**Kick-off: plug-in main contact for our withdrawable 12 kV vacuum breaker**

Panel builders want a 1250 A truck. We need its tulip contact: the round socket that joins the breaker's contact arm to the panel's fixed contact as the truck is racked in. It moves only with the breaker open. We expect 60,000 a year.

**Given interfaces** (distances run forward from the arm's shoulder)
- Fixed contact: Ø49, end chamfered over 3 mm at 30° to its axis. Racked in, its end stands at 24 to 34 mm, up to 1 mm off centre.
- Arm: flat shoulder and body Ø60, with the insulating sleeve starting 5 mm behind the shoulder. In front: Ø47 up to 3.5 mm, a Ø42 groove up to 12 mm, then a half-round bead, Ø47 and R2.5, up to 17 mm.

**Targets**
- 1250 A, 50 Hz, within the temperature limits of IEC 62271-1 at 40 °C, indoors.
- 31.5 kA for 4 s, 80 kA peak.
- 75 kV impulse, inside the panel's insulating spout.
- Length at most 65 mm; diameter at most 100 mm in service.
- At least 10 mm of full-diameter fixed contact past the touching points.
- Racking push at most 500 N per contact.
- Stays on the arm against a 500 N pull.
- One fitter can push it on with 250 N and take it off for cleaning, using simple aids.
- 1,000 rackings.

Cost matters as in any middle-priced switchgear part: buyers compare, but a failed contact costs them a panel.

We have machining, presses, sheet metal, welding, heading, wire forming and surface finishing. Suppliers cover castings, forgings, extrusions, mouldings, rubber and fasteners.

The designer's answer:

## What the socket has to survive

Three duties pull against each other. The contact must grip hard enough for 80 kA, slide on with less than 500 N, and follow a fixed contact that stands 1 mm off centre. The arm offers only a groove and a shoulder, so the socket has to snap on there.

The grip has to beat the force that blows a contact spot open, which grows with the square of its current. Many spots in parallel are therefore better than a few.

## One slotted socket, or loose fingers

A turned copper socket with sprung tines is the simplest layout. Take tines 50 mm long with a 2.5 mm wall, and lift them 1.6 mm: 0.6 for grip and 1 for the offset. The root stress is 3 x 118,000 x 2.5 x 1.6 / (2 x 50²) = 280 MPa, above the 250 MPa yield of hard copper. The wall gives only about 400 mm² of copper.

I separate the jobs instead. Loose copper fingers carry the current, steel springs press them inward, and a steel cage spaces them. Each finger touches the arm at one end and the fixed contact at the other.

## Thirty fingers in fifteen pairs

Each finger is 2.5 mm thick. At 80 kA it carries 2.7 kA, and the blow-off force is about 4.5e-7 x 2,670² = 3 N, against 16 N of spring force. Fifteen fingers of 5 mm would have the same copper, but each spot would see 13 N of blow-off against 32 N.

Thirty single slots would leave no room for the cage's posts. With 3 mm slots, only 0.35 mm of metal would remain between a post hole and the next slot. Paired in 5.6 mm slots at 24°, the fingers leave 2.5 mm there. The two fingers of a pair still lift separately.

## Noses that leave the cage when they work

At rest the springs hold every finger on the slot roots of two rings, at radius 32. This sets free bores of Ø47.8 at the front and Ø39.8 at the rear. The mates lift the noses by 0.6 and 1.1 mm, so the fingers stand about 0.7 mm off the front ring and the full spring force reaches the contacts.

An offset of 1 mm takes up to 0.76 mm of that gap away on one side. The cage then has to drift 0.04 mm. Just the fingers locate it sideways, but friction on the shoulder resists.

The front noses are rounded to R4 and stand 49 mm in front of the arm's shoulder. Their 45° ramps open towards the mouth. Behind them the finger is cut back to radius 28, clear of the entering contact.

## Getting over the bead and staying there

The rear noses must open 3.6 mm to pass the Ø47 bead. Each finger rocks on the front ring, 30.5 mm away, so it turns 6.8°. Its notch has 0.5 mm of play on each side of the ring and is 4 mm deep with rounded lips, which allows about 8°. The 45° lead-in runs out to Ø47.5 before its corner rounds off, so the bead meets a ramp and not a blunt face.

Behind the bead, the R2.5 top corner of the nose meets the R2.5 bead at 30° to the axis. With the fixed contact in, without friction and with the pull in line with the bead, the hold is 30 x 16 / tan 30° = 830 N. With the arm alone the nose force is about 12 N. A pull on the cage also acts about 6 mm further out than the bead, which helps to open the finger and leaves about 9 N. The hold is then about 30 x 9 / tan 30° = 470 N without friction.

## Four garter springs

A leaf spring behind each finger would add thirty pieces and their fixings. A coil spring closed into a ring presses all thirty at once. Two sit near each end, in rounded seats in the fingers' backs.

The wire is 1.1 mm, the coil Ø6, with 160 turns. One turn has a rate of 70,000 x 1.1⁴ / (8 x 4.9³) = 109 N/mm, so the spring has 0.68 N/mm. Stretched from 204 mm to its 254.5 mm circle it pulls 34 N, and about 38 N on the mates. Each nose gets 2 x 2π x 38 / 30 = 16 N. A single spring per end would have to pull 76 N, which puts about 970 MPa of shear into this coil; two run at about 490 MPa.

The springs are of spring-hard 1.4369 stainless wire, non-magnetic as drawn; 316 is weaker and would leave the hooks less to spare. Their hooks link crosswise in the 12 mm gaps between pairs, each spring at another place.

## A cage that does not heat

The two rings encircle one phase, so magnetic steel would heat. Rings and posts are annealed 304. Five posts hold the rings parallel and their slots in line.

Racking in pushes with 30 x 15 N x tan(30° + 11°) = 390 N, at a friction of 0.2 and before the notches add their share. The push runs through the notches, front ring, posts and rear ring to the shoulder. Each post takes 78 N. Even with all 78 N in the middle of the 39 mm between posts, the 4.5 x 2 mm strip inside a slot sees 78 x 39 / 8 / 3 = 127 MPa in bending, against a yield of about 210. At the 515 N worked out below it would see 167 MPa.

The rear ring's Ø55 bore leaves a seat 2.5 mm wide on the Ø60 shoulder.

## Processes for 1.8 million fingers

- **Fingers:** stamped from hard copper strip, tumbled and silver plated. A flat outline suits the press. The noses are shaved, because the cut edge is the contact face. Tumbling rounds the edges to R0.4, so no nose scrapes with a sharp corner.
- **Rings:** one progressive die makes both, since they are alike.
- **Posts:** cold headed with a tenon at each end, then annealed so that they rivet without cracking.
- **Springs:** wound straight with a hook at each end, then stress relieved.

Nothing is bought as a finished part; strip and wire come in.

## Building it up

1. Stand the posts in the rear ring, lay on the front ring and rivet all ten ends.
2. Slide the fingers into the slots from outside, notches over the front ring.
3. Link each spring's hooks and stretch it over a cone into its seats, the two inner springs first.

## Check against the brief

- **1250 A:** to be tested. The narrowest copper, between notch and spring seat, is 6.5 x 2.5 mm: 42 A / 16 mm² = 2.6 A/mm². I estimate 19 W of loss.
- **31.5 kA, 80 kA peak:** to be type tested. In 4 s the full waist warms by about 25 K; the short neck would reach about 90 K if no heat left it.
- **75 kV impulse:** to be tested in the spout. The fingers' outer corners are rounded.
- **Length:** met, 59 mm. The tails reach 1.5 mm behind the shoulder, clear of the sleeve.
- **Diameter:** met, 87 mm over the springs and under 91 mm on the mates.
- **Engagement:** met, 11.5 mm at worst with the chamfer and finger play taken off.
- **1 mm offset:** to be tested. At the full offset, the fingers on one side touch only if the cage drifts 0.04 mm against friction on the shoulder. Before release the ring slots must go deeper by that much plus the tolerances, which the model doesn't show yet.
- **Racking push:** missed on paper with dry noses. Friction and leverage at the notches add to the calculated 390 N: each nose then bears 15 / (1 - 0.87 x (5 + 0.2 x 30.5) / 40) = 20 N, and the push is about 515 N. Grease on noses and notches has to be specified; at a friction of 0.15 the same sum gives about 440 N, to be tested.
- **Hold on the arm:** missed. With the arm alone, the 470 N worked out without friction is short of 500 N, so the target relies on friction there. The top corner of the rear nose needs a smaller radius, which the model doesn't have yet: R1.5 would meet the bead at 22° and hold about 570 N. It would also bring the nose's crown 1 mm nearer to the front ring, so that the finger rocks 7.0° over the bead, out of the 8° or so that its notch allows. Corner, notch and spring seats have to be worked out together, and a pull test must confirm the hold.
- **Fitting:** about 30 x 16 x tan(10° + 8.5°) = 160 N over a greased 10° guide; to be tested. Without the guide, on the 45° lead-in, it takes more than 600 N, so the guide belongs to the kit.
- **Removal:** a strap tightened over the foremost spring rocks the rear noses open; to be tested.
- **1,000 rackings:** to be tested for silver wear.
- **Cost:** not costed.

The weakest spot is the spring hook. It sees about 1,200 MPa for the moment of fitting, roughly 0.6 of the wire's strength, so first springs must be checked for opened hooks. Spring pull is also only calculated; free length and force need gauging. The rocking margin over the bead is small, so notch width needs control.

design.py (build123d, millimetres) builds the pieces and their assembly, and ends with product, the parts list, where each made piece names the folder of its shop programs. Its other words: bodies: what moves as one, the first standing still; joins: how the copies of a body hold; joints: a tree, each at 0 in the pose drawn; holds_by: the pair that keeps a setting, or hand, or load; flexible: thin and springy; stops: copies that meet at the end of a range; order: each copy with the way it comes from, and how far; show: about six seconds of the product at work; set: formed after fitting; bends: pressed aside as the other moves; part_of: the larger machine; in_place: wound, tied or threaded where it sits; yearly: how many are made in a year; spec: the ratings, loads, sizes and flows of such a product; turn: leaves its place by turning; tools: tool points with their payload.

FILE: design.py
"""Tulip contact of a withdrawable 12 kV vacuum circuit breaker: 1250 A, 30 fingers."""
from math import asin, atan, cos, degrees, radians, sin, sqrt, tan

from build123d import *


COPPER = "copper ETP"  # hard-rolled, yield 250 MPa
STAINLESS = "stainless steel 304"  # annealed, non-magnetic
SPRING_WIRE = "stainless steel 1.4369"  # spring-hard, non-magnetic as drawn

# Cluster
HEIGHT = 59
PAIRS, FIRST_PAIR = 15, 90
PITCH = 360 / PAIRS
FIXED_CONTACT = 49  # tulip 49: the fixed contact of a 1250 A breaker truck
ARM_SEAT, ARM_BEAD = 42, 47  # the groove of the breaker's contact arm, and the round bead at its tip
FRONT_LIFT, REAR_LIFT = 0.6, 1.1  # of the noses on their mates
BEAD_SPARE = 0.3  # the rear noses can open this far past the bead
OFF_CENTRE = 1  # further lift while a fixed contact that stands off centre swings the cluster into line
FRONT_BORE, REAR_BORE = FIXED_CONTACT - 2 * FRONT_LIFT, ARM_SEAT - 2 * REAR_LIFT

# Support rings
RING_T, RING_D, RING_BORE = 2, 82, 55
REAR_RING_Z, FRONT_RING_Z = 1.5, 39  # undersides
FRONT_RING_TOP = FRONT_RING_Z + RING_T
SLOT_W, SLOT_ROOT, SLOT_CORNER = 5.6, 32, 0.3

# Posts
POSTS, POST_CIRCLE, POST_D = 5, 66, 5
POST_L = FRONT_RING_Z - REAR_RING_Z - RING_T
TENON_D, TENON_CHAMFER, RIVET_HOLE = 3, 0.4, 3.2  # before riveting
HEAD_D, HEAD_H, HEAD_ROUND = 4.5, 1.2, 1

# Garter springs
WIRE, COIL_D, COILS = 1.1, 6, 160
FREE_LENGTH = 204  # straight, inside the hooks
GARTER_R = 40.5  # stretched to this circle a spring pulls 34 N; on the mates 38 N, which gives 16 N at each nose
BEND_R = (COIL_D - WIRE) / 2
HOOK_ANGLE, HOOK_PLAY = 255, 0.04  # its mouth passes the other hook's wire
SPRING_Z = (53, 45, 16.5, 8)
HOOK_GAP = (2, 8, 5, 13)  # the gap between pairs in which each spring is hooked

# Fingers, in radius and height
FINGER_T, SEAM = 2.5, 0.1
BACK, WAIST = 40.5, 28
NOSE_Z, NOSE_R = 50.5, 4
REAR_NOSE_Z, REAR_NOSE_W, REAR_NOSE_R = 10.5, 8, 2.5  # its crown, its width in the arm's groove, its rounding
REAR_NOSE_TOP = REAR_NOSE_Z + REAR_NOSE_R
LEAD_IN = 4.2  # ramp at 45 degrees under the rear nose: its mouth is wider than the arm's bead
NOTCH_PLAY = 0.5  # each side of the front ring, so that a finger can rock on it
SEAT_FLANK, SEAT_LIP = 30, 1
SEAT_PRESS = 0.2  # the springs press on their seats, and are drawn this far into them
CORNER, BLEND, LIP = 1.25, 3, 0.5
EDGE_R = 0.4  # tumbled on both sides, so that no nose bears on a sharp corner


def polar(radius, angle, z=0):
    return Vector(radius * cos(radians(angle)), radius * sin(radians(angle)), z)


def front_nose():
    tip = FRONT_BORE / 2 + NOSE_R * (1 - sqrt(2))  # ramp and flank run to it at 45 degrees
    return [(tip + HEIGHT - NOSE_Z, HEIGHT, BLEND), (tip, NOSE_Z, NOSE_R), (WAIST, NOSE_Z + tip - WAIST, BLEND)]


def rear_nose():
    tip, low = REAR_BORE / 2, REAR_NOSE_TOP - REAR_NOSE_W  # its square top holds behind the bead
    return [(WAIST, REAR_NOSE_TOP, BLEND), (tip, REAR_NOSE_TOP, REAR_NOSE_R),
            (tip, low + LEAD_IN, REAR_NOSE_R), (tip + LEAD_IN, low, CORNER)]


def finger_outline():
    """Corners as (radius, height, rounding): up the back, then down the contact edge."""
    seat_tip = GARTER_R + SEAT_PRESS - COIL_D / 2 / sin(radians(SEAT_FLANK))
    mouth = (BACK - seat_tip) * tan(radians(SEAT_FLANK))
    seats = [corner for z in sorted(SPRING_Z)
             for corner in ((BACK, z - mouth, SEAT_LIP), (seat_tip, z, COIL_D / 2), (BACK, z + mouth, SEAT_LIP))]
    high, low = FRONT_RING_TOP + NOTCH_PLAY, FRONT_RING_Z - NOTCH_PLAY
    notch = [(WAIST, high, LIP), (SLOT_ROOT, high, NOTCH_PLAY), (SLOT_ROOT, low, NOTCH_PLAY), (WAIST, low, LIP)]
    tail = [(SLOT_ROOT, REAR_NOSE_TOP - REAR_NOSE_W, CORNER), (SLOT_ROOT, 0, CORNER)]
    return [(BACK, 0, CORNER), *seats, (BACK, HEIGHT, CORNER), *front_nose(), *notch, *rear_nose(), *tail]


def make_finger():
    corners = finger_outline()
    with BuildPart() as finger:
        with BuildSketch() as profile:
            Polygon(*[corner[:2] for corner in corners], align=None)
            for x, y, radius in corners:
                fillet(profile.vertices().sort_by_distance((x, y, 0))[0], radius)
        extrude(amount=FINGER_T / 2, both=True)
        fillet(finger.faces().filter_by(Axis.Z).edges(), EDGE_R)
    return finger.part


def make_support_ring():
    with BuildPart() as ring:
        with BuildSketch():
            Circle(RING_D / 2)
            Circle(RING_BORE / 2, mode=Mode.SUBTRACT)
            with PolarLocations(RING_D / 2, PAIRS):
                RectangleRounded(RING_D - 2 * SLOT_ROOT, SLOT_W, SLOT_CORNER, mode=Mode.SUBTRACT)
            with PolarLocations(POST_CIRCLE / 2, POSTS, PITCH / 2):
                Circle(RIVET_HOLE / 2, mode=Mode.SUBTRACT)
        extrude(amount=RING_T)
    return ring.part


def make_post():
    """As riveted: the tenons fill their holes and carry a head."""
    with BuildPart() as post:
        Cylinder(POST_D / 2, POST_L)
        Cylinder(RIVET_HOLE / 2, POST_L + 2 * RING_T)
        with Locations(*[(0, 0, end * (POST_L / 2 + RING_T + HEAD_H / 2)) for end in (-1, 1)]):
            Cylinder(HEAD_D / 2, HEAD_H)
        rims = post.edges().filter_by(GeomType.CIRCLE).sort_by(Axis.Z)
        fillet([rims[0], rims[-1]], HEAD_ROUND)
    return post.part


def spring_arcs():
    """The wire from hook tip to hook tip, in half coils. An upright and a level hook are linked on +x."""
    r, reach = BEND_R, BEND_R * sqrt(2)  # reach: from the last coil to the middle of the hook's eye
    end = degrees(atan((reach + r - (WIRE + HOOK_PLAY) / 2) / GARTER_R))
    step = (180 - end) / (COILS + 0.25)  # a last quarter coil sets the hooks crosswise
    coils = [*(polar(GARTER_R + r * (-1) ** i, end + i * step) for i in range(1, 2 * COILS)), polar(GARTER_R + r, -end)]
    tip = polar(r, HOOK_ANGLE)
    hook = [(r, 0, 0), (r - reach / 2, r, reach / 2), (0, r, reach), (0, 0, reach + r), (0, tip.X, reach + tip.Y)]
    upright = Plane(polar(GARTER_R, end), polar(1, end), polar(1, end - 90))
    level = Plane(polar(GARTER_R, -end), (0, 0, -1), polar(1, 90 - end))
    points = [*map(upright.from_local_coords, hook[::-1]), *coils, *map(level.from_local_coords, hook)]
    arcs, heading = [], upright.y_dir * tip.Y - upright.z_dir * tip.X
    for start, stop in zip(points, points[1:]):
        arcs.append(Edge.make_tangent_arc(start, heading, stop))
        heading = arcs[-1] % 1
    return arcs


def make_garter_spring():
    arcs = spring_arcs()
    with BuildPart() as spring:
        with BuildSketch(Plane(arcs[0] @ 0, z_dir=arcs[0] % 0)):
            Circle(WIRE / 2)
        sweep(path=Wire(arcs))
    return spring.part


SLOTS = {n + 1: FIRST_PAIR + PITCH * n for n in range(PAIRS)}  # the angle of each pair
FINGERS = {n: [f"Finger-{2 * n - 1}", f"Finger-{2 * n}"] for n in SLOTS}
FIRST_GAP = FIRST_PAIR + PITCH / 2
BEAD_LIFT = (ARM_BEAD - REAR_BORE) / 2
RING_LIFT = FRONT_LIFT + (REAR_LIFT - FRONT_LIFT) * (NOSE_Z - FRONT_RING_TOP) / (NOSE_Z - REAR_NOSE_Z)  # with both mates in


def tilt(rear_lift, ring_lift=0):
    """Degrees that a finger rocks, from its lift at the rear nose and at the front ring."""
    return degrees(asin((rear_lift - ring_lift) / (FRONT_RING_TOP - REAR_NOSE_Z)))


def opened(rear_lift, ring_lift=0):
    return {f"open {n}.{way}": value for n in SLOTS for way, value in (("turn", tilt(rear_lift, ring_lift)), ("slide", ring_lift))}


if __name__ == "__main__":
    finger, ring, post, spring = make_finger(), make_support_ring(), make_post(), make_garter_spring()
    assembly = Compound(children=[
        *[Location((0, 0, z), FIRST_PAIR) * ring for z in (REAR_RING_Z, FRONT_RING_Z)],  # Support ring
        *[Pos(Z=FRONT_RING_Z - POST_L / 2) * place * post for place in PolarLocations(POST_CIRCLE / 2, POSTS, FIRST_GAP)],  # Post
        *[Rot(Z=angle) * Pos(Y=side * (FINGER_T + SEAM) / 2) * Rot(X=90) * finger for angle in SLOTS.values() for side in (-1, 1)],  # Finger
        *[Location((0, 0, z), FIRST_GAP + gap * PITCH) * spring for z, gap in zip(SPRING_Z, HOOK_GAP)],  # Garter spring
    ])

product = {
    "name": "Tulip contact 1250 A, 30 fingers",
    "yearly": 60000,
    "part_of": "withdrawable vacuum circuit breaker",
    "pieces": {
        "Finger": {"folder": "finger", "material": COPPER, "finish": "silver"},
        "Support ring": {"folder": "support_ring", "material": STAINLESS, "finish": "stainless steel"},
        "Post": {"folder": "post", "material": STAINLESS, "finish": "stainless steel", "set": True},
        "Garter spring": {"folder": "garter_spring", "material": SPRING_WIRE, "finish": "stainless steel", "flexible": True},
    },
    # The two fingers of a pair lift separately, and the springs stretch with them instead of staying with the cage
    "bodies": {"cage": ["Support ring-1"], **{f"pair {n}": FINGERS[n] for n in SLOTS}},
    "joins": [[f"Post-{n + 1}", f"Support ring-{k}", "stake"] for n in range(POSTS) for k in (1, 2)],
    # Arm and fixed contact lift the fingers, and the springs bring them back to the slot roots. Outward there is
    # no stop but the springs, and a finger that is off the front ring also rocks the other way
    "joints": [{"name": f"open {n}", "type": "turn-slide", "on": "cage", "moves": f"pair {n}", "holds_by": "load",
                "at": polar(SLOT_ROOT, angle, FRONT_RING_TOP), "axis": polar(1, angle), "about": polar(1, angle - 90),
                "range": {"slide": [0, FRONT_LIFT + OFF_CENTRE], "turn": [0, tilt(BEAD_LIFT + BEAD_SPARE)]}}
               for n, angle in SLOTS.items()],
    "stops": [{"joint": f"open {n}.{way}", "at": 0, "between": [FINGERS[n][0], f"Support ring-{k}"]}
              for n in SLOTS for way, k in (("turn", 1), ("slide", 2))],
    "bends": [[f"Garter spring-{k + 1}", copy] for k in range(len(SPRING_Z)) for n in SLOTS for copy in FINGERS[n]],
    "order": [
        {"put": ["Support ring-1"]},
        {"put": [f"Post-{n + 1}" for n in range(POSTS)], "from": [0, 0, 1], "travel": 10},
        {"put": ["Support ring-2"], "from": [0, 0, 1], "travel": 10},
        *[{"put": [copy], "from": polar(1, angle), "travel": 25} for n, angle in SLOTS.items() for copy in FINGERS[n]],
        *[{"put": [f"Garter spring-{k}"], "in_place": "opened"} for k in (2, 3, 1, 4)],  # hooked first, then stretched over a cone
    ],
    "show": [{"move": opened(*lifts), "seconds": 1.2}
             for lifts in ([BEAD_LIFT], [REAR_LIFT], [REAR_LIFT, RING_LIFT], [REAR_LIFT], [REAR_LIFT, RING_LIFT])],
    "spec": {"mates": [["Finger-1", f"tulip {FIXED_CONTACT}", [0, 0, HEIGHT], [0, 0, 1]],
                       ["Finger-2", f"contact arm groove {ARM_SEAT}", [0, 0, 0], [0, 0, -1]]],
             "swap": {"pull": [0, 0, 1], "grip": "Garter spring-1", "live": False, "tools": True},  # a band round the front end frees it
             "loads": [{"on": "Support ring-2", "newtons": 390, "way": [0, 0, -1]},  # racking in: from the notches through the cage to the arm's shoulder
                       {"on": "Finger-1", "newtons": 16, "way": [0, 0, -1],  # racking out with dry noses: the bead holds each finger back
                        "at": polar(REAR_BORE / 2 + REAR_NOSE_R, FIRST_PAIR, REAR_NOSE_TOP)},
                       {"on": "Finger-1", "newtons": 60, "way": polar(-1, FIRST_PAIR)}],  # springs and the pinch of a fault
             "size": [2 * GARTER_R + COIL_D, 2 * GARTER_R + COIL_D, HEIGHT], "grams": 650,
             "volts": 12000, "amps": 1250, "hz": 50, "ka": 31.5, "bil_kv": 75, "watts_lost": 19, "cooling": "AN"},
}
